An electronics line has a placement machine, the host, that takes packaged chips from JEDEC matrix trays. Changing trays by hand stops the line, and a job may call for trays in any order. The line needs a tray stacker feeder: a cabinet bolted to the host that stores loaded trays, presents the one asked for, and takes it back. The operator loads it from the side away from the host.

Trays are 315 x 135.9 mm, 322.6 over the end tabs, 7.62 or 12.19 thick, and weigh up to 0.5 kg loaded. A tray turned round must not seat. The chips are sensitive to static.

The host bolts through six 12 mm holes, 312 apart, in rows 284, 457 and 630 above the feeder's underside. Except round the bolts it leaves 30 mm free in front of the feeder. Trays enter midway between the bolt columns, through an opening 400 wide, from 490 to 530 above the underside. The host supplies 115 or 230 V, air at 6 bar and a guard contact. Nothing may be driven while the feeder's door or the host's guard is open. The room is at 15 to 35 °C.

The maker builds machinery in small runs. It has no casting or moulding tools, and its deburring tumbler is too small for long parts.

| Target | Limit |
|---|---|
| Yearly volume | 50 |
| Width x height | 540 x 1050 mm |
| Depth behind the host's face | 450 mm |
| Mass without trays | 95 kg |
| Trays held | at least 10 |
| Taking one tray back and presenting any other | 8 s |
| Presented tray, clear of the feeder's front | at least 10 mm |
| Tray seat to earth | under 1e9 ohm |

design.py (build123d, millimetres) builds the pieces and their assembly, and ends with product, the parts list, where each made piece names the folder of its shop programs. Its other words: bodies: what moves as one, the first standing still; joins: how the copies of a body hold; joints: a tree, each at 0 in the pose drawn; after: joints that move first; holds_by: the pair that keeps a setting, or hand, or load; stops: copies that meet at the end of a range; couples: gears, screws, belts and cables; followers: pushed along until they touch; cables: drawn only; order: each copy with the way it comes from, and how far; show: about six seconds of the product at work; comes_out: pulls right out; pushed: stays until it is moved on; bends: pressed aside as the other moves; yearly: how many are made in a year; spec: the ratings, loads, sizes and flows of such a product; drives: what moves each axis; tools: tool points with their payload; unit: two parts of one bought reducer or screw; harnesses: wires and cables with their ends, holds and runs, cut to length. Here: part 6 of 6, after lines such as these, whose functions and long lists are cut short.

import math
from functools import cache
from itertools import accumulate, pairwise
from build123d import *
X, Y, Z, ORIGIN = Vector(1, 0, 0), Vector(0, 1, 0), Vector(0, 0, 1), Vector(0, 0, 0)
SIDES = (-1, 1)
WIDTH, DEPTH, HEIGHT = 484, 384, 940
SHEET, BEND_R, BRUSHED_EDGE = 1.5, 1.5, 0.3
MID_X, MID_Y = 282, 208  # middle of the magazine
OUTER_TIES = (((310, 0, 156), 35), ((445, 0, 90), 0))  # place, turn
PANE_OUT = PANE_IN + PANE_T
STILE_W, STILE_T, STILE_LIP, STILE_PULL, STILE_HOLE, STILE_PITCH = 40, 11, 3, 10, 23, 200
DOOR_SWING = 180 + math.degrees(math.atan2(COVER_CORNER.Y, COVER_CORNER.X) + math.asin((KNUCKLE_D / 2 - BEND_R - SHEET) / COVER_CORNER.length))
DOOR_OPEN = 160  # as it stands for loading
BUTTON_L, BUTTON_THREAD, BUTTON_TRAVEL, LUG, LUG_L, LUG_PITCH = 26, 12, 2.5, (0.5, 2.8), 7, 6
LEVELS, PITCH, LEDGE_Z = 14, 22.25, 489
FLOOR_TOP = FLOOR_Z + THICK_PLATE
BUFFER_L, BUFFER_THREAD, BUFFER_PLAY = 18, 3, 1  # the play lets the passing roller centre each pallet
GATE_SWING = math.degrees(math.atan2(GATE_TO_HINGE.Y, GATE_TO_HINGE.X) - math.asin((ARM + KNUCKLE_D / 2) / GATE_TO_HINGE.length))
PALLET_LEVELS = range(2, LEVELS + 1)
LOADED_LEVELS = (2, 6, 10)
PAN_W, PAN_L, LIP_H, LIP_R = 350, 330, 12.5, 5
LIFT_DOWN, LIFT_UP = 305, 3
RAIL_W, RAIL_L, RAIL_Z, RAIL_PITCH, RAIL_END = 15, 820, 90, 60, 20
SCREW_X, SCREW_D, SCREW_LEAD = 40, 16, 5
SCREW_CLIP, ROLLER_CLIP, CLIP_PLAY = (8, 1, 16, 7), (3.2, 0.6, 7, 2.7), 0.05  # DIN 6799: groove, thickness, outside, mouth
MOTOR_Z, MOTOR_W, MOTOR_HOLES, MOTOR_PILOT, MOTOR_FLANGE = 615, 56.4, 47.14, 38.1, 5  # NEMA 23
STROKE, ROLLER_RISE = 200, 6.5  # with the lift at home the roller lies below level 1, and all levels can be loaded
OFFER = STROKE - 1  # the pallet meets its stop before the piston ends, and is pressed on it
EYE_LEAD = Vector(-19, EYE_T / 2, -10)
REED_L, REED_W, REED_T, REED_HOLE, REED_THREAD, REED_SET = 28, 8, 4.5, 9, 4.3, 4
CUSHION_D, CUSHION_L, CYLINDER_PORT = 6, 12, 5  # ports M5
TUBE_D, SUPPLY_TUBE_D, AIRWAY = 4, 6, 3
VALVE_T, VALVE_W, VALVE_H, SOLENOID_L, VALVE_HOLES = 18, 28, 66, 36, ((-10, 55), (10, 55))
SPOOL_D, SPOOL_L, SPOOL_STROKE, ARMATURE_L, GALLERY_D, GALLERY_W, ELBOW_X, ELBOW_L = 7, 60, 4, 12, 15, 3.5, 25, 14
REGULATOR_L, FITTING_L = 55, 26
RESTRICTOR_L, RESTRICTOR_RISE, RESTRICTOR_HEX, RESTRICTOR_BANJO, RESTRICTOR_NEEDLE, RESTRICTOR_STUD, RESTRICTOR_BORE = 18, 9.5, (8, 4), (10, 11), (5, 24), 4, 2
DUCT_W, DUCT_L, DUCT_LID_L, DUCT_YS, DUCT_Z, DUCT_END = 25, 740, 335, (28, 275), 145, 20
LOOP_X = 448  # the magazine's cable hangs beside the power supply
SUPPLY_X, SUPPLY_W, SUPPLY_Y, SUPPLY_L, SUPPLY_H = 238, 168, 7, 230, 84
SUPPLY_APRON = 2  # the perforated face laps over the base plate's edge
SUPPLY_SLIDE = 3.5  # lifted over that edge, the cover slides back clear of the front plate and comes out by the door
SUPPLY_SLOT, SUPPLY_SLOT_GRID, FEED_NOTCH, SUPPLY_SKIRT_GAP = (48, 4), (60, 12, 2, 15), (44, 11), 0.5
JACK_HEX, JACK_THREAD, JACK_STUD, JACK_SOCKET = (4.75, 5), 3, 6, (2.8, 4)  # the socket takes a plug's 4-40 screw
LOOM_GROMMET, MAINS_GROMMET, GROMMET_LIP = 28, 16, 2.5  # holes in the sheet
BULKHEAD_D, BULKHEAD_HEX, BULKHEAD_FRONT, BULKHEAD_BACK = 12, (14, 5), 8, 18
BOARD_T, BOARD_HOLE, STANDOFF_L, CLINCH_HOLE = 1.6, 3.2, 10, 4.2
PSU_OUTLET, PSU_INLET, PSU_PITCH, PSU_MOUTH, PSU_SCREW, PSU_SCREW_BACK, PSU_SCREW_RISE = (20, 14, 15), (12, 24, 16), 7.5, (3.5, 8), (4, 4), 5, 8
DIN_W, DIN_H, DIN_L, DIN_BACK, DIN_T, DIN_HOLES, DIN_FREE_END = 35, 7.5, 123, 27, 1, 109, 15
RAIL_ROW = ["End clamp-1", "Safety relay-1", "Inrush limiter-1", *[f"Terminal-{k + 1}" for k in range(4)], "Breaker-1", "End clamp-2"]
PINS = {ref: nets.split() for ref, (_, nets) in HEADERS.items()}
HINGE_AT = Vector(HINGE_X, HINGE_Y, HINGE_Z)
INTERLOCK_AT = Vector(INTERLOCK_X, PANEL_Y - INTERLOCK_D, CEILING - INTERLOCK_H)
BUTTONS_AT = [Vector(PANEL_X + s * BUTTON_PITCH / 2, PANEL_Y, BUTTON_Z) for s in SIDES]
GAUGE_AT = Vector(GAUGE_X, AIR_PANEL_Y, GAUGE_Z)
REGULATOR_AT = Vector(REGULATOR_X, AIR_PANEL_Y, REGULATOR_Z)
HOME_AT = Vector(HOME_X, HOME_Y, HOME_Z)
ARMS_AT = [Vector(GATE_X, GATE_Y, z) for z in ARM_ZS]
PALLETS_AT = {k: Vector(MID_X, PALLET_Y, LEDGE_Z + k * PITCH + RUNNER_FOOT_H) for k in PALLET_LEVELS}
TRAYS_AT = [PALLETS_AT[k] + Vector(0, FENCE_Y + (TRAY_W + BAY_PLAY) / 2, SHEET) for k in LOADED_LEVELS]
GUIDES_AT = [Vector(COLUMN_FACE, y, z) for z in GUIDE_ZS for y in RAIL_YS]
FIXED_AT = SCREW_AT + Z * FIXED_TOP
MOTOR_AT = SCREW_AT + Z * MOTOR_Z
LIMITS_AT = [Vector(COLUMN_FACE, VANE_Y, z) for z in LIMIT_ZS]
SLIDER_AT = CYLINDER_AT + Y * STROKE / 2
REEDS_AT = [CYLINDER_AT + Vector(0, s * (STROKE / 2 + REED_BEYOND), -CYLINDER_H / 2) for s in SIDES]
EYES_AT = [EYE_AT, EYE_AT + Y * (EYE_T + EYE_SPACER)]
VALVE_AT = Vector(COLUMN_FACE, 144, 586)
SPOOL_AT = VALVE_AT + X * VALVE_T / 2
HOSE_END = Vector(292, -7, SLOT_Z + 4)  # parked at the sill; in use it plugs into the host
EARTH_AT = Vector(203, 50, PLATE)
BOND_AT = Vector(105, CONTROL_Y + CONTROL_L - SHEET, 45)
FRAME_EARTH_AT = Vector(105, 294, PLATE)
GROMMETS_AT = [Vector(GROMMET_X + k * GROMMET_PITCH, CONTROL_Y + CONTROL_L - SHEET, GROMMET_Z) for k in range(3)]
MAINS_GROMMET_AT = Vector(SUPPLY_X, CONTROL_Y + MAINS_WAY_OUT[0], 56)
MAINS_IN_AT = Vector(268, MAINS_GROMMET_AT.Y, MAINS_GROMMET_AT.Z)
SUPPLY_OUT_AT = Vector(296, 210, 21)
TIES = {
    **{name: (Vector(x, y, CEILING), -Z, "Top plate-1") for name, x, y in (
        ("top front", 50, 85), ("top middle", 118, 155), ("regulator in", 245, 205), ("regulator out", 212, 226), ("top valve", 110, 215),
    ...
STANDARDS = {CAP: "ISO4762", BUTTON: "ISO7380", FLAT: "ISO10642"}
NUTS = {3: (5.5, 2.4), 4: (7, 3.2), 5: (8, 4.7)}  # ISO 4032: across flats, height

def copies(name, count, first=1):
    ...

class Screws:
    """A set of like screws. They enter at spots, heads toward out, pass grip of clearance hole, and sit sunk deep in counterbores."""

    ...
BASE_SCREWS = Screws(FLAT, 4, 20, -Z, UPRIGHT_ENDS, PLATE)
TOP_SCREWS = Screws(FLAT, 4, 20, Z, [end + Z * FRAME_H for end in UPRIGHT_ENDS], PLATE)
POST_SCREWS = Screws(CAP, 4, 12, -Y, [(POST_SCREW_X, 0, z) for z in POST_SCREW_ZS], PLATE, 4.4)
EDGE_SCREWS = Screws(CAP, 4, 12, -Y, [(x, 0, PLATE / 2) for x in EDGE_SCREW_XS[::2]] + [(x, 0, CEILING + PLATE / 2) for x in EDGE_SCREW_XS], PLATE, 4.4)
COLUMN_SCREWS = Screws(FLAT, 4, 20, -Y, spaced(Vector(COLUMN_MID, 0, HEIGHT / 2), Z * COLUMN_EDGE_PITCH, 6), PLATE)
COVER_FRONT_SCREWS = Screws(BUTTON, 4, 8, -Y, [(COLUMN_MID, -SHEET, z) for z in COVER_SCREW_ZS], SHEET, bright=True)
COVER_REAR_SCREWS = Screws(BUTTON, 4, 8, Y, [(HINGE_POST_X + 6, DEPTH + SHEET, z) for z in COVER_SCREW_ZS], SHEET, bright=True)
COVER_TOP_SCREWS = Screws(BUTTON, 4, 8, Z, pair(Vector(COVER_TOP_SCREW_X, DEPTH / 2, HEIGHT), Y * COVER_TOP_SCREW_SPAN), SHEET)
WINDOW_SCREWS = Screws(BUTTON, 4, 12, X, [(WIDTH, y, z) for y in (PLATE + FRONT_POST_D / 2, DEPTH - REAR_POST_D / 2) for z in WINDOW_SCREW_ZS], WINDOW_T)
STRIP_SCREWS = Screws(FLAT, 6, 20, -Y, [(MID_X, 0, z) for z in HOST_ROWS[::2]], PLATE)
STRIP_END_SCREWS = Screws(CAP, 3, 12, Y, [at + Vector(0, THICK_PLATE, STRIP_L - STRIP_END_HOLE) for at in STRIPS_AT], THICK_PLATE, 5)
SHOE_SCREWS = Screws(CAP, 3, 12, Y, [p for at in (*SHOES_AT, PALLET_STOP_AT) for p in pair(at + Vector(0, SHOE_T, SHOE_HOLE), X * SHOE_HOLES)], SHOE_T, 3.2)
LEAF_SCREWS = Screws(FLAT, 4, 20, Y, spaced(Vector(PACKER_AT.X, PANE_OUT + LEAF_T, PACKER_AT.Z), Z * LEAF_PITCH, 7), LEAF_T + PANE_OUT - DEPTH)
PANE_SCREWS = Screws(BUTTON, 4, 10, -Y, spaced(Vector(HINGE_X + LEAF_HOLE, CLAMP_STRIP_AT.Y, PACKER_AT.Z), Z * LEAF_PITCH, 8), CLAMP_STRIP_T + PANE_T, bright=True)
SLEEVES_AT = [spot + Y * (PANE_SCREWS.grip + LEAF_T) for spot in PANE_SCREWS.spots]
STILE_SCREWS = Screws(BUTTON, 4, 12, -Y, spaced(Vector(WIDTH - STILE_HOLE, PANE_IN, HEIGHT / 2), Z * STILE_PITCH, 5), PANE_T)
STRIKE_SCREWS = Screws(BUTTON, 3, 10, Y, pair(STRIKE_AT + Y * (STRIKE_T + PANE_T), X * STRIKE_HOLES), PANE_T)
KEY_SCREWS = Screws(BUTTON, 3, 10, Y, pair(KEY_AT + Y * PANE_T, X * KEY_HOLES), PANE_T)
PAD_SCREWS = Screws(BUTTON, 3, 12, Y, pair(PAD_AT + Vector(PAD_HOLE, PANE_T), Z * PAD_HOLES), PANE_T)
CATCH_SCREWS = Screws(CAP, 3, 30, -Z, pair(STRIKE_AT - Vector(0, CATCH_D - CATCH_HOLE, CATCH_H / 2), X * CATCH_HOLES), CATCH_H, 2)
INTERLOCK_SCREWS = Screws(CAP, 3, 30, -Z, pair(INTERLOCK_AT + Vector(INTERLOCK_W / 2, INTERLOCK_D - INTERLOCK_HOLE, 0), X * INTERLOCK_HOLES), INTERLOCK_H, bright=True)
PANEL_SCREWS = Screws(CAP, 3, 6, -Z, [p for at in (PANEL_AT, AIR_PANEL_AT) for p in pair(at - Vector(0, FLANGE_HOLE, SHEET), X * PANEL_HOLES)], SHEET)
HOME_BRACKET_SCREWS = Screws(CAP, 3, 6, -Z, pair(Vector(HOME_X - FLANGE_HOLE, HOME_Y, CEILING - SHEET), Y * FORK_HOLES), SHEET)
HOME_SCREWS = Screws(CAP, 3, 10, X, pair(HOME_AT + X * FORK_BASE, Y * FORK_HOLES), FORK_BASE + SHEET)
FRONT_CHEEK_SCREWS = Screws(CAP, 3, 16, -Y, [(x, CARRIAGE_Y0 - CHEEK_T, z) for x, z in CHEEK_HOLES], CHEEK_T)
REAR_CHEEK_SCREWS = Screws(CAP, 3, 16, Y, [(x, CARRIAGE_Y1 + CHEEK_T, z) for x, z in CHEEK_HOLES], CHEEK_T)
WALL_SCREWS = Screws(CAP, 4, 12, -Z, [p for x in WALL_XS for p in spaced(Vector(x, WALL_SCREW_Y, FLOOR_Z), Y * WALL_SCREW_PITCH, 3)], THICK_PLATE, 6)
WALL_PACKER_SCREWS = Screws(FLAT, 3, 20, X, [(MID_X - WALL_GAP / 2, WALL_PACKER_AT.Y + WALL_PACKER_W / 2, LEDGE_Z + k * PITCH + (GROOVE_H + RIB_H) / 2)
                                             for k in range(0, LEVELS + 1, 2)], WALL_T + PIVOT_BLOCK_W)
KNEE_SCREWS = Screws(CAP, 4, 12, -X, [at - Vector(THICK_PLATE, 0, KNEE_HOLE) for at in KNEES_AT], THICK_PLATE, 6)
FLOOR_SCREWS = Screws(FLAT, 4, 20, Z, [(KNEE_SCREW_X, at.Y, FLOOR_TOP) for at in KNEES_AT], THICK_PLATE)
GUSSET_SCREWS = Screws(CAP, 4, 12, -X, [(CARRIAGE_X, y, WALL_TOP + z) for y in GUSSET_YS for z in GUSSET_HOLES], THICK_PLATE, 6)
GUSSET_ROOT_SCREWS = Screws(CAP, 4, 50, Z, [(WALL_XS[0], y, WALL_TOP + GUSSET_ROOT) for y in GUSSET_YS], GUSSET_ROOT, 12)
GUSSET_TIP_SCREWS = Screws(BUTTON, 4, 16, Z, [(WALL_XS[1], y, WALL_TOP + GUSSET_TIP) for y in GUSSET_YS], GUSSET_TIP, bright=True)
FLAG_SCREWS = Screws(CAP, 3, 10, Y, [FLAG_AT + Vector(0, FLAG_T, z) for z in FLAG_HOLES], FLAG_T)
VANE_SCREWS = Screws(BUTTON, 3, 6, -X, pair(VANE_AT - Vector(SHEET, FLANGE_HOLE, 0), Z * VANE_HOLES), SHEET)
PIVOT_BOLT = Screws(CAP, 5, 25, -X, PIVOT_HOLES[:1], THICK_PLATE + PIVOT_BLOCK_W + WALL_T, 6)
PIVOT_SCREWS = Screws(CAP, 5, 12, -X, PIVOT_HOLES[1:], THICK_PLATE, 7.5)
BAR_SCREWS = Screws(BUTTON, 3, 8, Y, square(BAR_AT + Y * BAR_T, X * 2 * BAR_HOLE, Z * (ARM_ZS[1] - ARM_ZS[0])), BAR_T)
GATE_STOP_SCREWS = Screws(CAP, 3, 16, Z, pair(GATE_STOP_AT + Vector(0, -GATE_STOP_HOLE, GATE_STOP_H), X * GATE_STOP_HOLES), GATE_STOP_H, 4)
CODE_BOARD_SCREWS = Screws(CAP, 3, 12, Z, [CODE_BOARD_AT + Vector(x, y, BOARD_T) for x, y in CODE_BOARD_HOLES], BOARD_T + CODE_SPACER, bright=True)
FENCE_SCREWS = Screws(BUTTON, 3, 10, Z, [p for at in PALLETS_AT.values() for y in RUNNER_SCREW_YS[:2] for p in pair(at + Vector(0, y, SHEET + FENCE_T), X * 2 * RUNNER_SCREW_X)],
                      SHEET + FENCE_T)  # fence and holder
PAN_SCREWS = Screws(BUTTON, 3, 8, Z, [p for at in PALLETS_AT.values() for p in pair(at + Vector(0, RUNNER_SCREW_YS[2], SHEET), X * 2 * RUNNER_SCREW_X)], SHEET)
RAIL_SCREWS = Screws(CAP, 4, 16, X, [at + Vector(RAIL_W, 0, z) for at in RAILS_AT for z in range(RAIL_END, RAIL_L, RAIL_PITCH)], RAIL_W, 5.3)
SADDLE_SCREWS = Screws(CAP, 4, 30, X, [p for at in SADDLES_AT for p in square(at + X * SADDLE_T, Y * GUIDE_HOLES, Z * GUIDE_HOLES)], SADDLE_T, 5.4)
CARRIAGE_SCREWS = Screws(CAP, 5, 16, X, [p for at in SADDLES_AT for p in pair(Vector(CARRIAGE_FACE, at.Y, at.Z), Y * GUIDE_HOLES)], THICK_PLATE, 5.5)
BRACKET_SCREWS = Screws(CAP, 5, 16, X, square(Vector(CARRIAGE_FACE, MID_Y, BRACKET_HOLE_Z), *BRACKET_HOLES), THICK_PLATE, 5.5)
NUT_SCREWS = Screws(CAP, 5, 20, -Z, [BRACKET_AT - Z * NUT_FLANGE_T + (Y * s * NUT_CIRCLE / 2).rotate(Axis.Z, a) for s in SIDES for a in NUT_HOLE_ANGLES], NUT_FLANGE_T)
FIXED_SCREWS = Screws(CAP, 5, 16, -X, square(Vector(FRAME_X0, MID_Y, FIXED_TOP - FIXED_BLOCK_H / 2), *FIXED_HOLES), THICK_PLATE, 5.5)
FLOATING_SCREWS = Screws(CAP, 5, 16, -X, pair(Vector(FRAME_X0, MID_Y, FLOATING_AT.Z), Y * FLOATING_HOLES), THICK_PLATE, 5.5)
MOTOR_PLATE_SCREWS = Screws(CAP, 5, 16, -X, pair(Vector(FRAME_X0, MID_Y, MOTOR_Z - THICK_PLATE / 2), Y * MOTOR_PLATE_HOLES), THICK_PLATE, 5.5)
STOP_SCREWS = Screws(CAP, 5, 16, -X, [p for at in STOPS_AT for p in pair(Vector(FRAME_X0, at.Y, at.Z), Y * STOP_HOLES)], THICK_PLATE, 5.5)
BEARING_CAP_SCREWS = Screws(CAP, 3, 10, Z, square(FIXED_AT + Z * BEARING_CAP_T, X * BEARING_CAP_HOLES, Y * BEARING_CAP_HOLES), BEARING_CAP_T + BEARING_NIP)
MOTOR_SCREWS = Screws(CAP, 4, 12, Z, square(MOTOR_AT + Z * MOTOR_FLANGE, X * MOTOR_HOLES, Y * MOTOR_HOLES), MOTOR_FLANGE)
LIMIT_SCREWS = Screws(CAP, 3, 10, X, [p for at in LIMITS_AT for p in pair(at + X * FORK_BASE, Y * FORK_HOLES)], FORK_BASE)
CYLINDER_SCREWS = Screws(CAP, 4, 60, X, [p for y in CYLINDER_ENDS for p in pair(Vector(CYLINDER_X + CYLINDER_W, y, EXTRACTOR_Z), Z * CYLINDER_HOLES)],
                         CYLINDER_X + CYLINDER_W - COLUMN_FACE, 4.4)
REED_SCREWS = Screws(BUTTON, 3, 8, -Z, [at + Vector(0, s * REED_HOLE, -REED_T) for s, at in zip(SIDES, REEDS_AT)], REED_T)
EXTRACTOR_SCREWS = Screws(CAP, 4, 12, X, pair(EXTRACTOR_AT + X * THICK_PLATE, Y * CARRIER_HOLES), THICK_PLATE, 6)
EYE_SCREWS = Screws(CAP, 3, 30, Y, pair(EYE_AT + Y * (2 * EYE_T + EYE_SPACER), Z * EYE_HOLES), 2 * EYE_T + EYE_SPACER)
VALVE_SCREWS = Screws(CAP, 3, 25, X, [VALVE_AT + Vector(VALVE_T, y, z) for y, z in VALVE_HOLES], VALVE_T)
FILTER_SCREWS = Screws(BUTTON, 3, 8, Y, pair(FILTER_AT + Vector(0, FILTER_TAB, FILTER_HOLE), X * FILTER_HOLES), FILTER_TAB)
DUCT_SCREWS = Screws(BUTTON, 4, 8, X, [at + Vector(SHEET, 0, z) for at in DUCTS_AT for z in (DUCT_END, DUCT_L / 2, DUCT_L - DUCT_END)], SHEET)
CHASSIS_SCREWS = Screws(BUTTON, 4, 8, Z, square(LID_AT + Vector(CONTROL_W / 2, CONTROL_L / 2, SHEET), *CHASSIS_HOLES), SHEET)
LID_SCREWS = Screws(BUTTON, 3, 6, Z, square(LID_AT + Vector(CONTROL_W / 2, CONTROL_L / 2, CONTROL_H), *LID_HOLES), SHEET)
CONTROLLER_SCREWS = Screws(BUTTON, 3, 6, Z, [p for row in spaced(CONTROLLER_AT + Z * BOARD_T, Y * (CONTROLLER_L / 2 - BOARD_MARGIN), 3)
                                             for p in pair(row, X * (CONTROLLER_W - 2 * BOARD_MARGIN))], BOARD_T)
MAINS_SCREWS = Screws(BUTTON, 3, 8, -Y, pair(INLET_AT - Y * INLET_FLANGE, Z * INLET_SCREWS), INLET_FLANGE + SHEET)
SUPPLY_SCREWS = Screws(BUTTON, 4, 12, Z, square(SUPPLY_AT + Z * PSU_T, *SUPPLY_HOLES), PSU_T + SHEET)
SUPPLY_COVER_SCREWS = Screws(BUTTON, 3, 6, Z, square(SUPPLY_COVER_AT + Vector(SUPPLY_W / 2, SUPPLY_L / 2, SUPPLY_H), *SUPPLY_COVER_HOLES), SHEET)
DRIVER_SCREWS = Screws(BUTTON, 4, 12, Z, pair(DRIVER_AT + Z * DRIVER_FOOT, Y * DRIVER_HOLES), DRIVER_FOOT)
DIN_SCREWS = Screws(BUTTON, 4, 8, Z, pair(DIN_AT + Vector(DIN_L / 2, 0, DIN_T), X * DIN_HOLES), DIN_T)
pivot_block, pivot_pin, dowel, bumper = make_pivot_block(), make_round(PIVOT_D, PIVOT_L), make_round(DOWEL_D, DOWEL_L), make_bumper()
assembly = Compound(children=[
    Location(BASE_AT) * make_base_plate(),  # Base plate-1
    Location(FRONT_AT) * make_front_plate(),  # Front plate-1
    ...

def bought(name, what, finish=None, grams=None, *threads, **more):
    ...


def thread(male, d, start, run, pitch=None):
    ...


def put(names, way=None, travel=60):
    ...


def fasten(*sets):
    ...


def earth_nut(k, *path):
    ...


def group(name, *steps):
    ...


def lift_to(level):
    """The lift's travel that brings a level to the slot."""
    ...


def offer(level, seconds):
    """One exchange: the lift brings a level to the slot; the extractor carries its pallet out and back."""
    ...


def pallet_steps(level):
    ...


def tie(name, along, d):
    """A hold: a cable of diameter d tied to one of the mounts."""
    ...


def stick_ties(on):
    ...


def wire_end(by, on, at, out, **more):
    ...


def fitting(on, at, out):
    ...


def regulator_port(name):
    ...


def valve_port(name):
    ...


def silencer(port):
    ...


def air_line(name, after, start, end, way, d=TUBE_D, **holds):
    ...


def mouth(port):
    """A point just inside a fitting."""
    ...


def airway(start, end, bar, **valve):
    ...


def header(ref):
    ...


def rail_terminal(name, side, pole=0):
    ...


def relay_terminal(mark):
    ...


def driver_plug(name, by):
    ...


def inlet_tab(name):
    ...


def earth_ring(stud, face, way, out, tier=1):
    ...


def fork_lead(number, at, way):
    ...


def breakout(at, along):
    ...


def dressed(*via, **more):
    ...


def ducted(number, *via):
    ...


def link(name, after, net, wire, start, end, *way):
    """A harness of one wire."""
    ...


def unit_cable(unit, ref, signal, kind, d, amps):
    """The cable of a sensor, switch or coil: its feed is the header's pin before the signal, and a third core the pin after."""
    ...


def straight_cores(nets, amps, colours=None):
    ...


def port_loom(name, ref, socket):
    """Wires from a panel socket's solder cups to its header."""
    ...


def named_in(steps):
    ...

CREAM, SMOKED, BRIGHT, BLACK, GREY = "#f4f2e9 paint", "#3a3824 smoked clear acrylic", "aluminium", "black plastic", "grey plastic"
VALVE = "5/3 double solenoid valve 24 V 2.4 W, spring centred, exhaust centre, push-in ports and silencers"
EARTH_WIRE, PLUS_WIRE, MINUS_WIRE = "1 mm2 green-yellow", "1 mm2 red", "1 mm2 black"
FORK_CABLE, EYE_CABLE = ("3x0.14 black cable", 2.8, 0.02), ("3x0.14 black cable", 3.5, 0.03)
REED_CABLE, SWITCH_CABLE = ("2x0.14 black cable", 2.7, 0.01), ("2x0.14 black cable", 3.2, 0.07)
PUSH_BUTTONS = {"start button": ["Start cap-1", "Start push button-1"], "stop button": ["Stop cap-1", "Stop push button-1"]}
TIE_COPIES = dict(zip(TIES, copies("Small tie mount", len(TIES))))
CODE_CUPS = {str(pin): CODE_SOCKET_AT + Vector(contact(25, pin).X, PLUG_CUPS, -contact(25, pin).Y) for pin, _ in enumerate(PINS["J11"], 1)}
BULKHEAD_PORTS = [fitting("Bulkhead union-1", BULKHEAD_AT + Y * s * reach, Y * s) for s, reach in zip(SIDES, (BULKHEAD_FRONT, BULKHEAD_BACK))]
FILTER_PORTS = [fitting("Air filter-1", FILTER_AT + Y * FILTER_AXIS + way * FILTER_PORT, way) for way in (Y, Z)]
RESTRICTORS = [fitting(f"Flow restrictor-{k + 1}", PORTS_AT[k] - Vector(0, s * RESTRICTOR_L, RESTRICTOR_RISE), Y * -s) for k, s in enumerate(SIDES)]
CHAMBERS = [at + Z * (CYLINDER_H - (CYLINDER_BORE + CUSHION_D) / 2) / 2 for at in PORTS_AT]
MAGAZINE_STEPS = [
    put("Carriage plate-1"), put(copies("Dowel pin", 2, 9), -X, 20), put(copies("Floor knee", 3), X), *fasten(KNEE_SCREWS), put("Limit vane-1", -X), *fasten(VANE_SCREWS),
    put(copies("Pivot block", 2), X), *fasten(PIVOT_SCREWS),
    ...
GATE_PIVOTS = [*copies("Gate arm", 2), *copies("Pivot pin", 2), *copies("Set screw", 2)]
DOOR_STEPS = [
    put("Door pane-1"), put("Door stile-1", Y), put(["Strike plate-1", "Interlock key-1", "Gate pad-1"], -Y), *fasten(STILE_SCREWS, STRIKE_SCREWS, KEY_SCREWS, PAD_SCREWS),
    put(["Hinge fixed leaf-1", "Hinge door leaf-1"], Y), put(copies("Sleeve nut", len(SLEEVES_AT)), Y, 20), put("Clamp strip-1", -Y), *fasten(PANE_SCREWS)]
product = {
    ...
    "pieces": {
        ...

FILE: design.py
        **bought("Roller clip", f"DIN6799 {ROLLER_CLIP[0]}"),
        **bought("Flow restrictor", "two-way flow restrictor, M5 to 4 mm tube", GREY, 8, thread(True, CYLINDER_PORT, ORIGIN, Z * -RESTRICTOR_STUD)),  # a vented cylinder starts gently
        **bought("Reed switch", "cylinder reed switch 24 V 40 mA", BLACK, 5),
        **bought("Solenoid valve", VALVE, GREY, 100),
        **bought("Valve spool", VALVE, "stainless steel", 10),
        **bought("Air filter", "miniature air filter 5 um with drain, push-in ports", GREY, 80),
        **bought("Bulkhead union", "push-in bulkhead union for 6 mm tube", "brass", 18, thread(True, BULKHEAD_D, ORIGIN, Z * -BULKHEAD_BACK, 1)),
        **bought("Bulkhead nut", "panel nut M12 x 1", "brass", 2, thread(False, BULKHEAD_D, ORIGIN, Z * 4, 1)),
        **bought("Slot eye", "polarised retro-reflective photoelectric sensor 24 V 30 mA, range 1 m on tape", BLACK, 20),
        **bought("Reflector", "adhesive prismatic reflective tape 12 x 20", "white plastic", 0.1),
        **bought("Pallet eye", "diffuse photoelectric sensor 24 V 30 mA, background suppression, range 50 mm", BLACK, 20),
        **bought("Standoff", f"STANDOFF M3x{STANDOFF_L}"),
        **bought("Socket 25", "D-sub 25 panel socket", BLACK, 11),
        **bought("Panel plug 25", "D-sub 25 panel plug", BLACK, 10),
        **bought("Socket 15", "D-sub 15 panel socket", BLACK, 8),
        **bought("Socket 9", "D-sub 9 panel socket", BLACK, 6),
        **bought("Jack post", "D-sub jack post M3", "brass", 1, thread(True, JACK_THREAD, ORIGIN, Z * -JACK_STUD)),
        **bought("Mains inlet", "C14 mains inlet 250 V with switch and 2 A fuse", BLACK, 30),
        **bought("Inlet boot", "rubber insulating boot for a C14 inlet", "black rubber", 15, material="rubber"),
        **bought("Earth stud", "STUD M4x16"),
        **bought("Frame earth stud", "ROD M4x20"),
        **bought("Toothed washer", "toothed lock washer DIN 6798 A 4.3", "zinc steel", 0.1),
        **bought("Loom grommet", f"open rubber grommet for a {LOOM_GROMMET} hole", "black rubber", 3, material="rubber"),
        **bought("Mains grommet", f"open rubber grommet for a {MAINS_GROMMET} hole", "black rubber", 2, material="rubber"),
        **bought("Power supply", "open-frame linear power supply 115/230 V to 24 V 4.8 A", BRIGHT, 3400),
        **bought("Stepper driver", "stepper driver 20 to 50 V, 4.2 A", "black paint", 280),
        **bought("Terminal rail", f"top-hat rail 35 x 7.5 x {DIN_L}", "zinc steel", 40),
        **bought("End clamp", "end clamp for a 35 rail", GREY, 9),
        **bought("Breaker", "circuit breaker 24 V DC 4 A, rail clip", "white plastic", 110),
        **bought("Safety relay", "safety relay module 24 V, self-holding with monitored start, two redundant force-guided paths 6 A, rail clip", "yellow plastic", 170),
        **bought("Inrush limiter", "inrush current limiter 24 V 5 A, NTC 1.5 ohm, rail clip", GREY, 25),
        **bought("Terminal", "feed-through terminal 2.5 mm2, rail clip", GREY, 8),
        **bought("Terminal bridge", "plug-in bridge for two terminals", "red plastic", 2),
        **bought("Wiring duct", f"slotted wiring duct 25 x 25 x {DUCT_L}", GREY, 95),
        **bought("Duct lid", f"lid for a 25 wiring duct, {DUCT_LID_L} long", GREY, 17, material="PVC"),
        **bought("Clinch nut", "CLINCH M3"),
        **{f"Nut M{d}": {"bought": f"ISO4032 M{d}"} for d in NUTS},
        **bought("Washer M5", "ISO7089 M5"),
        **{name: {"bought": f"{STANDARDS[s.kind]} M{s.d}x{s.length}", "finish": "zinc steel" if s.bright else "blackened steel"} for name, (s, *_) in Screws.kinds.items()},
    },
    "bodies": {
        "frame": ["Base plate-1"],
        "magazine": [name for name in named_in(MAGAZINE_STEPS) if name not in GATE_PIVOTS]
        + ["Gate stop-1", "Gate magnet-1", "Ball nut-1", "Nut bracket-1", *copies("Guide block", 4), *copies("Saddle", 4)]
        + named_in(fasten(GATE_STOP_SCREWS, SADDLE_SCREWS, CARRIAGE_SCREWS, BRACKET_SCREWS, NUT_SCREWS)),
        "screw": ["Ball screw-1", *copies("Fixed bearing inner", 2), "Floating bearing inner-1", "Retaining clip-1", "Bearing spacer-1", "Lock nut-1", "Coupling-1", "Lift motor shaft-1"],
        "extractor": ["Cylinder piston-1", "Piston magnet-1", "Cylinder slider-1", "Extractor block-1", "Extractor pin-1", "Extractor roller-1", "Roller clip-1", *EXTRACTOR_SCREWS.copies],
        "spool": ["Valve spool-1"],
        "knob": ["Regulator knob-1"],
        **{name: [cap] for name, (cap, _) in PUSH_BUTTONS.items()},
        "gate": [*GATE_PIVOTS, "Gate bar-1", *copies("Gate buffer", LEVELS + 1), *BAR_SCREWS.copies],
        "door": [name for name in named_in(DOOR_STEPS) if name != "Hinge fixed leaf-1"],
        **{f"pallet {level}": named_in(pallet_steps(level)) for level in PALLET_LEVELS},
    },
    "joins": [
        *[[name, "Front plate-1", "glue"] for name in copies("Tie mount", len(OUTER_TIES))],
        *[[TIE_COPIES[name], on, "glue"] for name, (_, _, on) in TIES.items()],
        *[[f"Duct lid-{k + 1}", f"Wiring duct-{k // 2 + 1}", "snap"] for k in range(4)],
        ["Door seal-1", "Top plate-1", "glue"],
        ["Gauge needle-1", "Gauge case-1", "press"],
        ["Gate magnet-1", "Gate stop-1", "glue"],
        *[[name, "Column plate-1", "press"] for name in copies("Dowel pin", 8)],
        *[[name, "Carriage plate-1", "press"] for name in copies("Dowel pin", 2, 9)],
        *[[f"Pallet stud-{n + 1}", f"Pallet pan-{n + 1}", "press"] for n in range(len(PALLET_LEVELS))],
        ["Reflector-1", "Front post-1", "glue"],
        ["Inlet boot-1", "Mains inlet-1", "press"],
        ["Code socket-1", "Code board-1", "solder"],
        ["Code switch-1", "Code board-1", "solder"],
        *[[f"JEDEC tray-{k + 1}", f"Pallet pan-{PALLET_LEVELS.index(level) + 1}", "rests"] for k, level in enumerate(LOADED_LEVELS)],
        ["Floating bearing inner-1", "Ball screw-1", "press"],
        ["Coupling-1", "Ball screw-1", "clamp"],
        ["Coupling-1", "Lift motor shaft-1", "clamp"],
        ["Extractor pin-1", "Extractor block-1", "glue"],
        ["Extractor roller-1", "Extractor pin-1", "press"],
        *[[name, "Control chassis-1", "press"] for name in [*copies("Clinch nut", 4), *copies("Standoff", 6), *copies("Earth stud", 2)]],
        *[[name, "Supply tray-1", "press"] for name in copies("Clinch nut", 4, 5)],
        *[[name, "Terminal rail-1", "clamp"] for name in RAIL_ROW],  # the end clamps are screwed tight, the units between them clip on
        *[[f"Terminal bridge-{k // 2 + 1}", f"Terminal-{k + 1}", "press"] for k in range(4)],  # plugged into spring contacts
    ],
    "joints": [
        {"name": "lift", "type": "slide", "on": "frame", "moves": "magazine", "at": GUIDES_AT[0] + X * RAIL_W / 2, "axis": Z, "range": [-LIFT_DOWN, LIFT_UP]},
        {"name": "lift screw", "type": "hinge", "on": "frame", "moves": "screw", "at": FIXED_AT, "axis": Z},
        {"name": "extractor", "type": "slide", "on": "frame", "moves": "extractor", "at": SLIDER_AT, "axis": -Y, "range": [0, STROKE], "after": {"lift": lift_to(1)}},
        {"name": "valve", "type": "slide", "on": "frame", "moves": "spool", "at": SPOOL_AT, "axis": Z, "range": [-SPOOL_STROKE, SPOOL_STROKE]},
        {"name": "door", "type": "hinge", "on": "frame", "moves": "door", "at": HINGE_AT, "axis": Z, "range": [0, DOOR_SWING], "holds_by": ["Magnetic catch-1", "Strike plate-1"]},
        {"name": "gate", "type": "hinge", "on": "magazine", "moves": "gate", "at": ARMS_AT[0], "axis": Z, "range": [0, GATE_SWING], "after": {"door": DOOR_OPEN},
         "holds_by": ["Gate magnet-1", "Gate arm-1"]},
        {"name": "regulator", "type": "hinge", "on": "frame", "moves": "knob", "at": REGULATOR_AT, "axis": Y},
        *[{"name": name, "type": "slide", "on": "frame", "moves": name, "at": at, "axis": -Y, "range": [0, BUTTON_TRAVEL]} for name, at in zip(PUSH_BUTTONS, BUTTONS_AT)],
        # The range is the working stroke; a pallet comes right out the other way, by hand, with door and gate open
        *[{"name": f"pallet {level}", "type": "slide", "on": "magazine", "moves": f"pallet {level}", "at": at + Y * PAN_L / 2, "axis": -Y, "range": [-BUFFER_PLAY, OFFER],
           "after": {"lift": lift_to(level)}, "comes_out": True} for level, at in PALLETS_AT.items()],
    ],
    "stops": [
        {"joint": "lift", "at": -LIFT_DOWN, "between": ["Nut bracket-1", "Bumper-1"]},
        {"joint": "lift", "at": LIFT_UP, "between": ["Nut bracket-1", "Bumper-2"]},
        *[{"joint": "extractor", "at": end, "between": ["Cylinder piston-1", "Cylinder barrel-1"]} for end in (0, STROKE)],
        *[{"joint": "valve", "at": end, "between": ["Valve spool-1", "Solenoid valve-1"]} for end in (-SPOOL_STROKE, SPOOL_STROKE)],
        *[{"joint": name, "at": end, "between": meeting} for name, meeting in PUSH_BUTTONS.items() for end in (0, BUTTON_TRAVEL)],
        {"joint": "door", "at": 0, "between": ["Strike plate-1", "Magnetic catch-1"]},
        {"joint": "door", "at": DOOR_SWING, "between": ["Door pane-1", "Side cover-1"]},
        {"joint": "gate", "at": 0, "between": ["Gate arm-1", "Gate stop-1"]},
        {"joint": "gate", "at": GATE_SWING, "between": ["Gate arm-1", "Hinge fixed leaf-1"]},
        *[{"joint": f"pallet {level}", "at": -BUFFER_PLAY, "between": [f"Pallet pan-{n + 1}", f"Gate buffer-{level + 1}"]} for n, level in enumerate(PALLET_LEVELS)],
        *[{"joint": f"pallet {level}", "at": OFFER, "between": [f"Pallet stud-{n + 1}", "Pallet stop-1"]} for n, level in enumerate(PALLET_LEVELS)],
    ],
    "couples": [{"follows": "lift screw", "drive": "lift", "ratio": -360 / SCREW_LEAD, "between": ["Ball screw-1", "Ball nut-1"], "unit": True}],
    "followers": [{"joint": f"pallet {level}", "between": [f"Notched runner-{n + 1}", "Extractor roller-1"], "pushed": True} for n, level in enumerate(PALLET_LEVELS)],
    "bends": [["Cylinder band-1", "Cylinder piston-1"]],
    "drives": [
        # 0.6 N m at 900 rpm and 1.2 N m from rest, on a lead of 5 at 90%; the full magazine turns the screw back with 0.25 N m, so the brake is bought for 1 N m
        {"joint": "lift", "by": ["Lift motor case-1", "Lift motor shaft-1"], "rated": 680, "peak": 1350, "speed": 75, "brake": True},
        # 16 bore at 3 bar, less seal friction
        {"joint": "extractor", "by": ["Cylinder barrel-1", "Cylinder slider-1"], "rated": 45, "peak": 60, "speed": 200, "brake": False},
        # what each 2.4 W solenoid has over the centring springs
        {"joint": "valve", "by": ["Solenoid valve-1", "Valve spool-1"], "rated": 2, "peak": 4, "speed": 200, "brake": False},
    ],
    "tools": [{"on": "Magazine floor-1", "at": [MID_X, MID_Y, FLOOR_TOP], "payload_kg": 6.5},
              {"on": "Pallet pan-1", "at": TRAYS_AT[0], "payload_kg": 0.5}],

    # Mains 115/230 V, 2 A: inlet with switch and fuse, to the power supply (Mains). Earth: inlet to the chassis stud (Inlet earth),
    # on to the supply (Mains), and from the chassis to the base plate (Frame earth).
    # 24 V 4.8 A: supply, 4 A breaker, terminals 1 and 2; 0 V on terminals 3 and 4 (Supply feed, Breaker link).
    # The controller takes 0.7 A from them through its own fuses, and makes 5 V 0.5 A (Controller feed).
    # Safety loop, 70 mA: interlock switch and stop button (Top loom) and the host's guard and emergency-stop contact (handshake port, pins 11 and 12)
    # lie in series with the safety relay's A1; A2 is on 0 V (Relay return). Away from its host, with the slot bare, the feeder can't be started.
    # The relay picks up only on the start button (S34) and then holds itself; the controller only watches. Path 13-14 feeds the stepper driver
    # through the inrush limiter (Relay links, Driver feed), path 23-24 the brake and the valve (Coil link, Controller feed).
    # Motor 2.8 A a phase from the driver, brake 0.25 A from the controller (Lift cables); step, direction and disable (Driver signals).
    # Two valve coils, 0.1 A each, two limit sensors and two reed switches (Column loom); home sensor and start button (Top loom);
    # code board, 5 V 5 mA (Magazine cable); the host's four ports (port looms). All sensors switch the plus side (PNP).
    # Air 6 bar: supply hose, filter, regulator (3 bar) with its gauge, valve, restrictors, cylinder. With the loop open the valve vents the cylinder.
    "harnesses": [
        air_line("Supply hose", "Control lid-1", BULKHEAD_PORTS[0], {"by": "open", "at": HOSE_END, "out": [-1, 0, 0.1]},
                 [566, [95, -8, 94], [92, -19, 120], [94, -20, 235], [121, -20, 376], [148, -20, 438], [182, -18, 481], [220, -15, 501]], SUPPLY_TUBE_D),
        air_line("Filter feed", "@front", BULKHEAD_PORTS[1], FILTER_PORTS[0], [110, [64, 85, 89]], SUPPLY_TUBE_D),
        air_line("Regulator feed", "@top", FILTER_PORTS[1], regulator_port("in"), [],
                 front=tie("top front", Y, 4), middle=tie("top middle", X * 3 + Y, 4), rear=tie("regulator in", X + Y, 4))
        | {"runs": [ducted(1, "start", [32, 22, 190], [32, 21, 520], [30, 23, 880], [32, 30, 908], [40, 52, 922], "front"), ["front", 104, "middle", 140, "rear", 116, "end"]]},
        air_line("Gauge line", "@top", regulator_port("gauge"), fitting("Gauge fitting-1", GAUGE_AT - Y * (SHEET + FITTING_L), -Y), [115, [252, 272, 910]]),
        air_line("Valve feed", "@top", regulator_port("out"), valve_port("supply"), [108, "rear", 105, "top", 120, "upper", 150, "lower", 113],
                 rear=tie("regulator out", X * 3 + Y, 4), top=tie("top valve", X, 4), upper=tie("column top", Z, 4), lower=tie("column", Z, 4)),
        air_line("Return line", "@finger", valve_port("front"), RESTRICTORS[0], [150, [42, 133, 504]]),
        air_line("Advance line", "@finger", valve_port("rear"), RESTRICTORS[1], [155, [44, 156, 504], "cylinder", 136], cylinder=tie("cylinder", Y, 4)),

        link("Inlet earth", "Power supply-1", "PE", [EARTH_WIRE], inlet_tab("PE"), earth_ring("Earth stud-1", EARTH_AT + Z * SHEET, Z, Y - X / 2),
             [208, 85, 56], [197, 85, 36], [193, 74, 15.5]),
        {"name": "Mains", "after": "Nut M4-2",
         "ends": {"live": inlet_tab("L"), "neutral": inlet_tab("N"), "earth": earth_ring("Earth stud-1", EARTH_AT + Z * SHEET, Z, Y, tier=2),
                  "supply": wire_end("ferrule", "Power supply-1", MAINS_IN_AT, -X, row=Y, pitch=PSU_PITCH)},
         "holds": {"in": breakout(MAINS_GROMMET_AT - X * 11, X), "out": breakout(MAINS_GROMMET_AT + X * 9, X)},
         "runs": [dressed("live", [215, 83, 52], "in", cover="sleeve"), dressed("neutral", [215, 83, 60], "in", cover="sleeve"),
                  dressed("earth", [203, 76, 21], [204, 88, 34], [208, 90, 50], "in"), dressed("in", "out", cover="sleeve"), dressed("out", "supply")],
         "wires": [["L", "live.1", "supply.1", "0.75 mm2 brown 600 V", 1.5], ["N", "neutral.1", "supply.2", "0.75 mm2 blue 600 V", 1.5], ["PE", "earth.1", "supply.3", EARTH_WIRE]]},
        link("Frame earth", "Nut M4-6", "PE", [EARTH_WIRE], earth_ring("Earth stud-2", BOND_AT + Y * SHEET, Y, -X), earth_ring("Frame earth stud-1", FRAME_EARTH_AT, Z, -X),
             [80, 256, 45], [72, 275, 36], [80, 293, 17]),
        {"name": "Supply feed", "after": DIN_SCREWS.copies[0],
         "ends": {"supply": wire_end("ferrule", "Power supply-1", SUPPLY_OUT_AT, Y, row=X, pitch=PSU_PITCH), "breaker": rail_terminal("Breaker-1", -1), "common": rail_terminal("Terminal-4", -1)},
         "holds": {"base": tie("feed", Y, 5), "fork": breakout([205, 296, 82], Z - X * 2)},
         "runs": [dressed("supply", "base", cover="sleeve"), dressed("base", [288, 266, 17], [245, 272, 18], [224, 294, 42], [218, 296, 70], "fork", cover="sleeve"),
                  dressed("fork", [190, 297, 84], "breaker"), dressed("fork", [186, 298, 92], [172, 304, 84], [171, 310, 62], "common")],
         "wires": [["+24V_RAW", "supply.1", "breaker.1", PLUS_WIRE, 3.5], ["GND", "supply.2", "common.1", MINUS_WIRE, 3.5]]},
        link("Breaker link", "Terminal bridge-1", "+24V", [PLUS_WIRE, 3.5], rail_terminal("Breaker-1", 1), rail_terminal("Terminal-2", 1), [184, 359, 80], [160, 346, 80]),
        link("Relay link in", "Terminal bridge-1", "+24V", [PLUS_WIRE, 2.8], rail_terminal("Terminal-1", 1), relay_terminal("13"), [154, 346, 97], [136, 359, 97]),
        link("Relay link out", "Terminal bridge-1", "+24V_LIFT", [PLUS_WIRE, 2.8], relay_terminal("14"), rail_terminal("Inrush limiter-1", -1), [136, 297, 98], [147, 311, 98]),
        link("Coil link", "Terminal bridge-1", "+24V", [PLUS_WIRE, 0.35], rail_terminal("Terminal-2", -1), relay_terminal("23"),
             [160, 310, 72], [148, 352, 104], [131, 359, 104]),
        link("Relay return", "Terminal bridge-1", "GND", [MINUS_WIRE, 0.07], rail_terminal("Terminal-3", 1), relay_terminal("A2"),
             [166, 346, 66], [150, 368, 84], [134, 370, 98], [119, 359, 98]),
        {"name": "Driver feed", "after": DRIVER_SCREWS.copies[0],
         "ends": {"plus": rail_terminal("Inrush limiter-1", 1), "common": rail_terminal("Terminal-4", 1), "driver": driver_plug("power", "pluggable 5.08 2")},
         "holds": {"fork": breakout([188, 375, 34], X)},
         "runs": [dressed("plus", [146, 351, 57], [150, 366, 54], [168, 375, 36], "fork"), dressed("common", [171, 351, 57], [170, 364, 54], [173, 374, 40], "fork"),
                  dressed("fork", [220, 372, 30], [255, 350, 26], "driver", cover="twisted")],
         "wires": [["+24V_DRIVER", "plus.1", "driver.2", PLUS_WIRE, 2.8], ["GND", "common.1", "driver.1", MINUS_WIRE, 2.8]]},
        {"name": "Controller feed", "after": DIN_SCREWS.copies[0],
         "ends": {"board": header("J1"), "loop": relay_terminal("A1"), "reset": relay_terminal("S34"), "safe": relay_terminal("24"),
                  "plus": rail_terminal("Terminal-1", -1), "common": rail_terminal("Terminal-3", -1)},
         "holds": {"fork": breakout(GROMMETS_AT[0] + Vector(0, 16, 2), Y)},
         "runs": [{"via": ["board", 65, GROMMETS_AT[0], "fork"], "cover": "ties"},
                  *[dressed("fork", [(x + 140) / 2, 277, 76], [x, 281, 97], [x, 297, 97], name) for name, x in (("loop", 119), ("reset", 125), ("safe", 131))],
                  dressed("fork", [146, 280, 68], [152, 303, 64], "plus"), dressed("fork", [152, 280, 66], [164, 302, 64], "common")],
         "wires": [[net, f"board.{k + 1}", f"{to}.1", f"0.75 mm2 {colour}", amps] for k, (net, (to, colour, amps)) in enumerate(zip(PINS["J1"], (
             ("loop", "violet", 0.07), ("reset", "white", 0.02), ("safe", "orange", 0.35), ("plus", "red", 0.35), ("common", "black", 0.7))))]},
        {"name": "Driver signals", "after": DRIVER_SCREWS.copies[0], "ends": {"board": header("J10"), "driver": driver_plug("signals", "pluggable 3.81 4")},
         "runs": [["board", 195, GROMMETS_AT[1], [200, 279, 62], [250, 287, 36], "driver"]],
         "cables": [{"kind": "4x0.14 screened cable", "d": 4.3, "from": "board", "to": "driver", "cores": straight_cores(PINS["J10"], 0.03)}]},
        {"name": "Lift cables", "after": DRIVER_SCREWS.copies[0],
         "ends": {"motor": wire_end("lead", "Lift motor case-1", MOTOR_AT + Vector(-8, MOTOR_W / 2, 70), Y), "driver": driver_plug("motor", "pluggable 5.08 4"),
                  "brake": wire_end("lead", "Lift motor case-1", MOTOR_AT + Vector(-6, 25.3, 108), Y), "board": header("J9")},
         "holds": {"head": breakout([31, 279, 625], Z), "foot": tie("motor foot", Z, 8), "left": tie("base left", X, 6), "middle": tie("base middle", X, 6)},
         "runs": [["motor", 85, [31, 263, 675], "head"], ["brake", 128, [33, 263, 714], [34, 281, 685], "head"], ducted(2, "head", [31, 280, 400], [29, 280, 160], "foot"),
                  ["foot", 140, [34, 280, 35], "left", 101, "middle", 122, [235, 300, 18], "driver"], ["foot", 165, [34, 278, 72], [62, 236, 56], [88, 211, 54], "board"]],
         "cables": [{"kind": "4x0.5 screened cable", "d": 6, "from": "motor", "to": "driver", "cores": straight_cores(("A+", "A-", "B+", "B-"), 2.8, ("black", "green", "red", "blue"))},
                    unit_cable("brake", "J9", "BRAKE", "2x0.25 black cable", 3.8, 0.25)]},
        {"name": "Column loom", "after": CONTROLLER_SCREWS.copies[0],
         "ends": {"board": header("J7"), "lower": fork_lead(1, LIMITS_AT[0], -Z), "upper": fork_lead(2, LIMITS_AT[1], -Z),
                  **{name: wire_end("lead", f"Reed switch-{k + 1}", REEDS_AT[k] - Vector(0, SIDES[k] * REED_L, REED_T) / 2, Y * -SIDES[k]) for k, name in enumerate(("drawn", "parked"))},
                  "valve": wire_end("lead", "Solenoid valve-1", VALVE_AT + Vector(VALVE_T / 2, -5, -SOLENOID_L), -Z)},
         "holds": {**{f"t{k}": tie(f"loom {k}", Z, 7) for k in range(6)}, "screw": tie("screw", Y, 3)},
         "runs": [["board", 125, [85, 135, 58], [42, 132, 60], "t0"], *[dressed(f"t{k}", f"t{k + 1}") for k in range(5)], ["t5", 78, "valve"], ["t0", 45, "lower"], ["t4", 55, "upper"],
                  ["t5", 80, [28, 138, 494], [46, 145, 488], "drawn"], ["t5", 112, [22, 155, 511], "screw", 105, [34, 250, 505], [52, 272, 487], "parked"]],
         "cables": [unit_cable("lower", "J7", "LOWER", *FORK_CABLE), unit_cable("upper", "J7", "UPPER", *FORK_CABLE), unit_cable("drawn", "J7", "DRAWN", *REED_CABLE),
                    unit_cable("parked", "J7", "PARKED", *REED_CABLE), unit_cable("valve", "J7", "ADVANCE", "3x0.14 black cable", 3.5, 0.1)]},
        {"name": "Slot loom", "after": "@front",
         "ends": {"board": header("J6"), **{name: wire_end("lead", f"{name.title()} eye-1", EYES_AT[k] + EYE_LEAD, -X) for k, name in enumerate(("slot", "pallet"))}},
         "holds": {"head": breakout([23, 32, 450], Z), "foot": tie("filter", Y / 2 - Z, 6)},
         "runs": [["slot", 83, [42, 27, 498], "head"], ["pallet", 80, [42, 34, 498], "head"], ducted(1, "head", [23, 33, 300], [23, 34, 150], "foot"),
                  ["foot", 140, [40, 88, 60], [85, 107, 56], "board"]],
         "cables": [unit_cable("slot", "J6", "SLOT", *EYE_CABLE), unit_cable("pallet", "J6", "PALLET", *EYE_CABLE)]},
        {"name": "Top loom", "after": "@top",
         "ends": {"board": header("J8"), "home": fork_lead(3, HOME_AT, Z), "door": wire_end("lead", "Interlock switch-1", INTERLOCK_AT + Vector(12, 0, 15), -Y),
                  **{name: wire_end("solder", f"{name.title()} push button-1", BUTTONS_AT[k] - Y * (BUTTON_L + LUG_L), -Y, row=X, pitch=LUG_PITCH) for k, name in enumerate(("start", "stop"))}},
         "holds": {"far": tie("interlock", X, 3.2), "near": tie("buttons", X, 3.2), "head": tie("top rear", X, 7.5), "foot": tie("rear foot", Z, 7.5)},
         "runs": [["door", 62, "far", 103, "near", 126, "head"], ["start", 108, [122, 302, 912], "head"], ["stop", 132, [145, 302, 910], "head"],
                  ["home", 75, [114, 270, 924], [102, 284, 923], "head"],
                  ducted(2, "head", [32, 274, 908], [23, 270, 870], [23, 269, 520], [23, 269, 150], "foot"), ["foot", 175, [32, 250, 50], [58, 205, 52], [86, 183, 58], "board"]],
         "cables": [unit_cable("home", "J8", "HOME", *FORK_CABLE), *[unit_cable(unit, "J8", net, *SWITCH_CABLE) for unit, net in (("start", "START"), ("door", "DOOR"), ("stop", "GUARD"))]]},
        {"name": "Magazine cable", "after": "@magazine",
         "ends": {"plug": wire_end("solder", "Code plug insert-1", CODE_CUPS["4"], Y, row=X, pins=CODE_CUPS), "board": header("J11"),
                  "jacket": {"by": "strip", "body": "magazine", **breakout([416, 378, 481], X - Z)}},
         "holds": {"nose": tie("nose", Y, 5), "head": tie("loop head", Y, 5), "foot": tie("loop foot", Y, 5), "base": tie("base right", Y, 5), "rear": tie("base rear", X, 5)},
         "runs": [dressed("plug", [399, 378, 491], "jacket"), ["jacket", 80, [436, 375, 460], [447, 358, 456], "nose", 55.5, "head"],
                  ["head", 580, [LOOP_X, 170, 380], [LOOP_X, 140, 240], [LOOP_X, 190, 100],
                   "foot", 105, [424, 352, 18], "base", 79, "rear", 228, [290, 254, 42], [235, 270, 66], GROMMETS_AT[2], "board"]],
         "cables": [{"kind": "7x0.14 black flex cable", "d": 5, "from": "jacket", "to": "board", "cores": straight_cores(PINS["J11"], 0.01)}],
         "wires": [[net, f"plug.{pin}", f"jacket.{pin}", f"0.14 mm2 {colour}", amps] for net, pin, _, colour, amps in straight_cores(PINS["J11"], 0.01)]},
        port_loom("Parallel port loom", "J2", "Socket 25-1"),
        port_loom("Level port loom", "J3", "Panel plug 25-1"),
        port_loom("Handshake port loom", "J4", "Socket 15-1"),
        port_loom("Serial port loom", "J5", "Socket 9-1"),
    ],
    "order": [
        put("Base plate-1"), stick_ties("Base plate-1"),
        group("screw set", put(["Ball screw-1", "Ball nut-1"]), put("Nut bracket-1", Z, 180), *fasten(NUT_SCREWS), put("Fixed bearing block-1", Z, 80),
              *[put([f"Fixed bearing inner-{k}", f"Fixed bearing outer-{k}"], Z) for k in (1, 2)],
              put("Bearing cap-1", Z), *fasten(BEARING_CAP_SCREWS), put("Bearing spacer-1", Z), put("Lock nut-1", Z), put("Coupling-1", Z),
              put(["Floating bearing inner-1", "Floating bearing outer-1"], -Z, 30), put("Retaining clip-1", -X, 30), put("Floating bearing block-1", -Z, 40)),
        group("finger", put("Extractor block-1"), put("Extractor pin-1", X, 30), put("Extractor roller-1", X, 20), put("Roller clip-1", -Y, 20)),
        group("column", put("Column plate-1"), put(copies("Dowel pin", 6), X, 20), put(copies("Dowel pin", 2, 7), -Z, 20), stick_ties("Column plate-1"),
              put(copies("Guide rail", 2), X), *fasten(RAIL_SCREWS), put(copies("Guide block", 2), Z, 520), put(copies("Guide block", 2, 3), Z, 110),
              put(copies("Stop block", 2), X), *fasten(STOP_SCREWS), put("Bumper-1", Z, 20), put("Bumper-2", -Z, 20),
              put("@screw set", X, 80), put("Motor plate-1", Z, 20), *fasten(FIXED_SCREWS, FLOATING_SCREWS, MOTOR_PLATE_SCREWS),
              {"put": ["Lift motor case-1", "Lift motor shaft-1"], "path": [Z * 23, X * 80]},
              {"put": MOTOR_SCREWS.copies[:2], "path": [Z * 14, X * -40]}, put(MOTOR_SCREWS.copies[2:], Z, 14),
              put(["Solenoid valve-1", "Valve spool-1"], X), put([*copies("Fork sensor", 2), *copies("Wiring duct", 2), *copies("Cylinder foot", 2)], X),
              *fasten(LIMIT_SCREWS, VALVE_SCREWS, DUCT_SCREWS),
              put(["Cylinder barrel-1", "Cylinder band-1", "Cylinder piston-1", "Piston magnet-1", "Cylinder slider-1"], X), *fasten(CYLINDER_SCREWS), stick_ties("Cylinder barrel-1"),
              put(copies("Flow restrictor", 2), -Z, 20), put(copies("Reed switch", 2), X), put("@finger", X), *fasten(REED_SCREWS, EXTRACTOR_SCREWS),
              put(copies("Saddle", 4), X), *fasten(SADDLE_SCREWS)),
        put("@column", Z), put(BASE_SCREWS.copies[:5], -Z, 22),
        group("control box", put("Control chassis-1"), put([*copies("Clinch nut", 4), *copies("Standoff", 6), "Earth stud-1"], -Z, 20), put("Earth stud-2", -Y, 20),
              put(["Socket 25-1", "Panel plug 25-1", "Socket 15-1", "Socket 9-1", "Mains inlet-1", "Bulkhead union-1"], -Y), put(copies("Jack post", 8), -Y, 20), *fasten(MAINS_SCREWS),
              put("Bulkhead nut-1", Y, 40), put(copies("Nut M3", 10), Y, 40), *earth_nut(1, Z * 20), *earth_nut(4, Y * 20), put(copies("Loom grommet", 3), Y, 20)),
        put("@control box", Z, 100), *fasten(CHASSIS_SCREWS), put("Controller board-1", Z, 100), *fasten(CONTROLLER_SCREWS),
        group("supply tray", put("Supply tray-1"), put(copies("Clinch nut", 4, 5), -Z, 10), put("Mains grommet-1", X, 20)),
        put("@supply tray", Z, 100), put("Power supply-1", Z, 110), *fasten(SUPPLY_SCREWS),
        *[step for k in (2, 3) for step in earth_nut(k, Z * 12, X * -12, Z * 110)], {"put": ["Inlet boot-1"], "path": [Y * 28, Z * 80]},
        put("Frame earth stud-1", Z, 20), *earth_nut(6, Z * 20), *earth_nut(7, Z * 20), *earth_nut(5, Y * 20),
        group("terminal strip", put("Terminal rail-1"), *[put(name, X, DIN_L) for name in RAIL_ROW], put(copies("Terminal bridge", 2), Z, 20)),
        put("@terminal strip", Z, 100), put("Stepper driver-1", Z, 100), *fasten(DIN_SCREWS, DRIVER_SCREWS),
        put(["Front post-1", "Hinge post-1"], Z), put(BASE_SCREWS.copies[5:7], -Z, 22), put("Reflector-1", -X, 20),
        group("front", put("Front plate-1"), put([*copies("Retainer strip", 2), *copies("Sill shoe", 2), "Pallet stop-1", "Slot eye-1", "Air filter-1"], Y),
              put("Sensor spacer-1", Y), put("Pallet eye-1", Y),
              *fasten(STRIP_SCREWS, STRIP_END_SCREWS, SHOE_SCREWS, EYE_SCREWS, FILTER_SCREWS), put(copies("Tie mount", 2), -Y)),
        put("@front", -Y), *fasten(POST_SCREWS, COLUMN_SCREWS),
        group("top", put("Top plate-1"), stick_ties("Top plate-1"), put(["Button panel-1", "Air panel-1", "Home bracket-1", "Magnetic catch-1", "Interlock switch-1"], -Z),
              *fasten(PANEL_SCREWS, HOME_BRACKET_SCREWS, CATCH_SCREWS, INTERLOCK_SCREWS), put("Fork sensor-3", X), *fasten(HOME_SCREWS), put(copies("Nut M3", 2, 11), -X, 20),
              *[put(unit, Y) for unit in PUSH_BUTTONS.values()], put(copies("Button nut", 2), -Y, 40),
              put(["Gauge case-1", "Gauge dial-1", "Gauge needle-1", "Gauge glass-1"], Y), put(["Gauge fitting-1", "Regulator-1", "Regulator knob-1"], -Y),
              put("Regulator nut-1", Y), put("Door seal-1", Y)),
        put("@top", Z, 80), put(TOP_SCREWS.copies[:-1], Z, 22), *fasten(EDGE_SCREWS),
        {"put": copies("Duct lid", 2), "path": [X * 35, Y * 35, X * 450]}, put(copies("Duct lid", 2, 3), X, 480),
        group("gate catch", put("Gate stop-1"), put("Gate magnet-1", Y, 10)),
        group("magazine", *MAGAZINE_STEPS, put("@gate catch", Z), *fasten(GATE_STOP_SCREWS)),
        # With the frame laid on its column, the magazine is lowered on its two dowels onto the saddles, and screwed down with a long key
        put("@magazine", X, 480), put(CARRIAGE_SCREWS.copies + BRACKET_SCREWS.copies, X, 450),
        put("Rear post-1", X), put(BASE_SCREWS.copies[-1], -Z, 22), put(TOP_SCREWS.copies[-1], Z, 22),
        {"put": ["Control lid-1"], "path": [Z * 110, Y * 380]}, *fasten(LID_SCREWS),
        {"put": ["Perforated cover-1"], "path": [Z * (SUPPLY_APRON + SUPPLY_SKIRT_GAP), Y * SUPPLY_SLIDE, Z * SUPPLY_H, Y * 380]}, *fasten(SUPPLY_COVER_SCREWS),
        *[step for level in PALLET_LEVELS for step in (group(f"pallet {level}", *pallet_steps(level)), put(f"@pallet {level}", Y, 380))],
        group("gate bar", put("Gate bar-1"), put(copies("Gate buffer", LEVELS + 1), -Y, 10)), put("@gate bar", Y), *fasten(BAR_SCREWS),
        put("Window-1", X), {"put": ["Side cover-1"], "path": [Z * 15, X * -520]}, *fasten(WINDOW_SCREWS, COVER_FRONT_SCREWS, COVER_REAR_SCREWS, COVER_TOP_SCREWS),
        group("door", *DOOR_STEPS), put("Hinge packer-1", Y), put("@door", Y), *fasten(LEAF_SCREWS),
    ],
    "show": [
        *[{"move": {"start button": to}, "seconds": 0.1} for to in (BUTTON_TRAVEL, 0)],
        *offer(2, 0.5),
        *offer(10, 2.4),
        {"move": {"stop button": BUTTON_TRAVEL, "valve": 0}, "seconds": 0.1},
        {"move": {"stop button": 0}, "seconds": 0.1},
        {"move": {"door": DOOR_OPEN}, "seconds": 1},
        {"move": {"gate": 95}, "seconds": 0.7},
    ],
    "spec": {
        "size": [WIDTH, PANE_OUT + STILE_T, HEIGHT],
        "grams": 82000,
        "volts": 230, "watts": 150, "bar": 6, "range_c": [15, 35],
        "loads": [{"on": "Magazine floor-1", "newtons": 65, "way": -Z, "at": [MID_X, MID_Y, FLOOR_TOP]}, {"on": "Pallet pan-1", "newtons": 5, "way": -Z, "at": TRAYS_AT[0]}],
        "flows": [airway(*map(mouth, FILTER_PORTS), 6), airway(mouth(regulator_port("in")), mouth(regulator_port("out")), 6),
                  *[airway(mouth(valve_port("supply")), mouth(valve_port(port)), 3, open=s * SPOOL_STROKE, shut=0) for s, port in zip(SIDES, ("front", "rear"))],
                  *[airway(mouth(valve_port(port)), silencer(port), 3, open=0, shut=s * SPOOL_STROKE) for s, port in zip(SIDES, ("front", "rear"))],
                  *[airway(mouth(port), chamber, 3) for port, chamber in zip(RESTRICTORS, CHAMBERS)]],
        "mates": [["Pallet pan-1", "tray bay", TRAYS_AT[0], Z], ["Motor plate-1", "NEMA 23 mount", MOTOR_AT, Z]],
    },
}
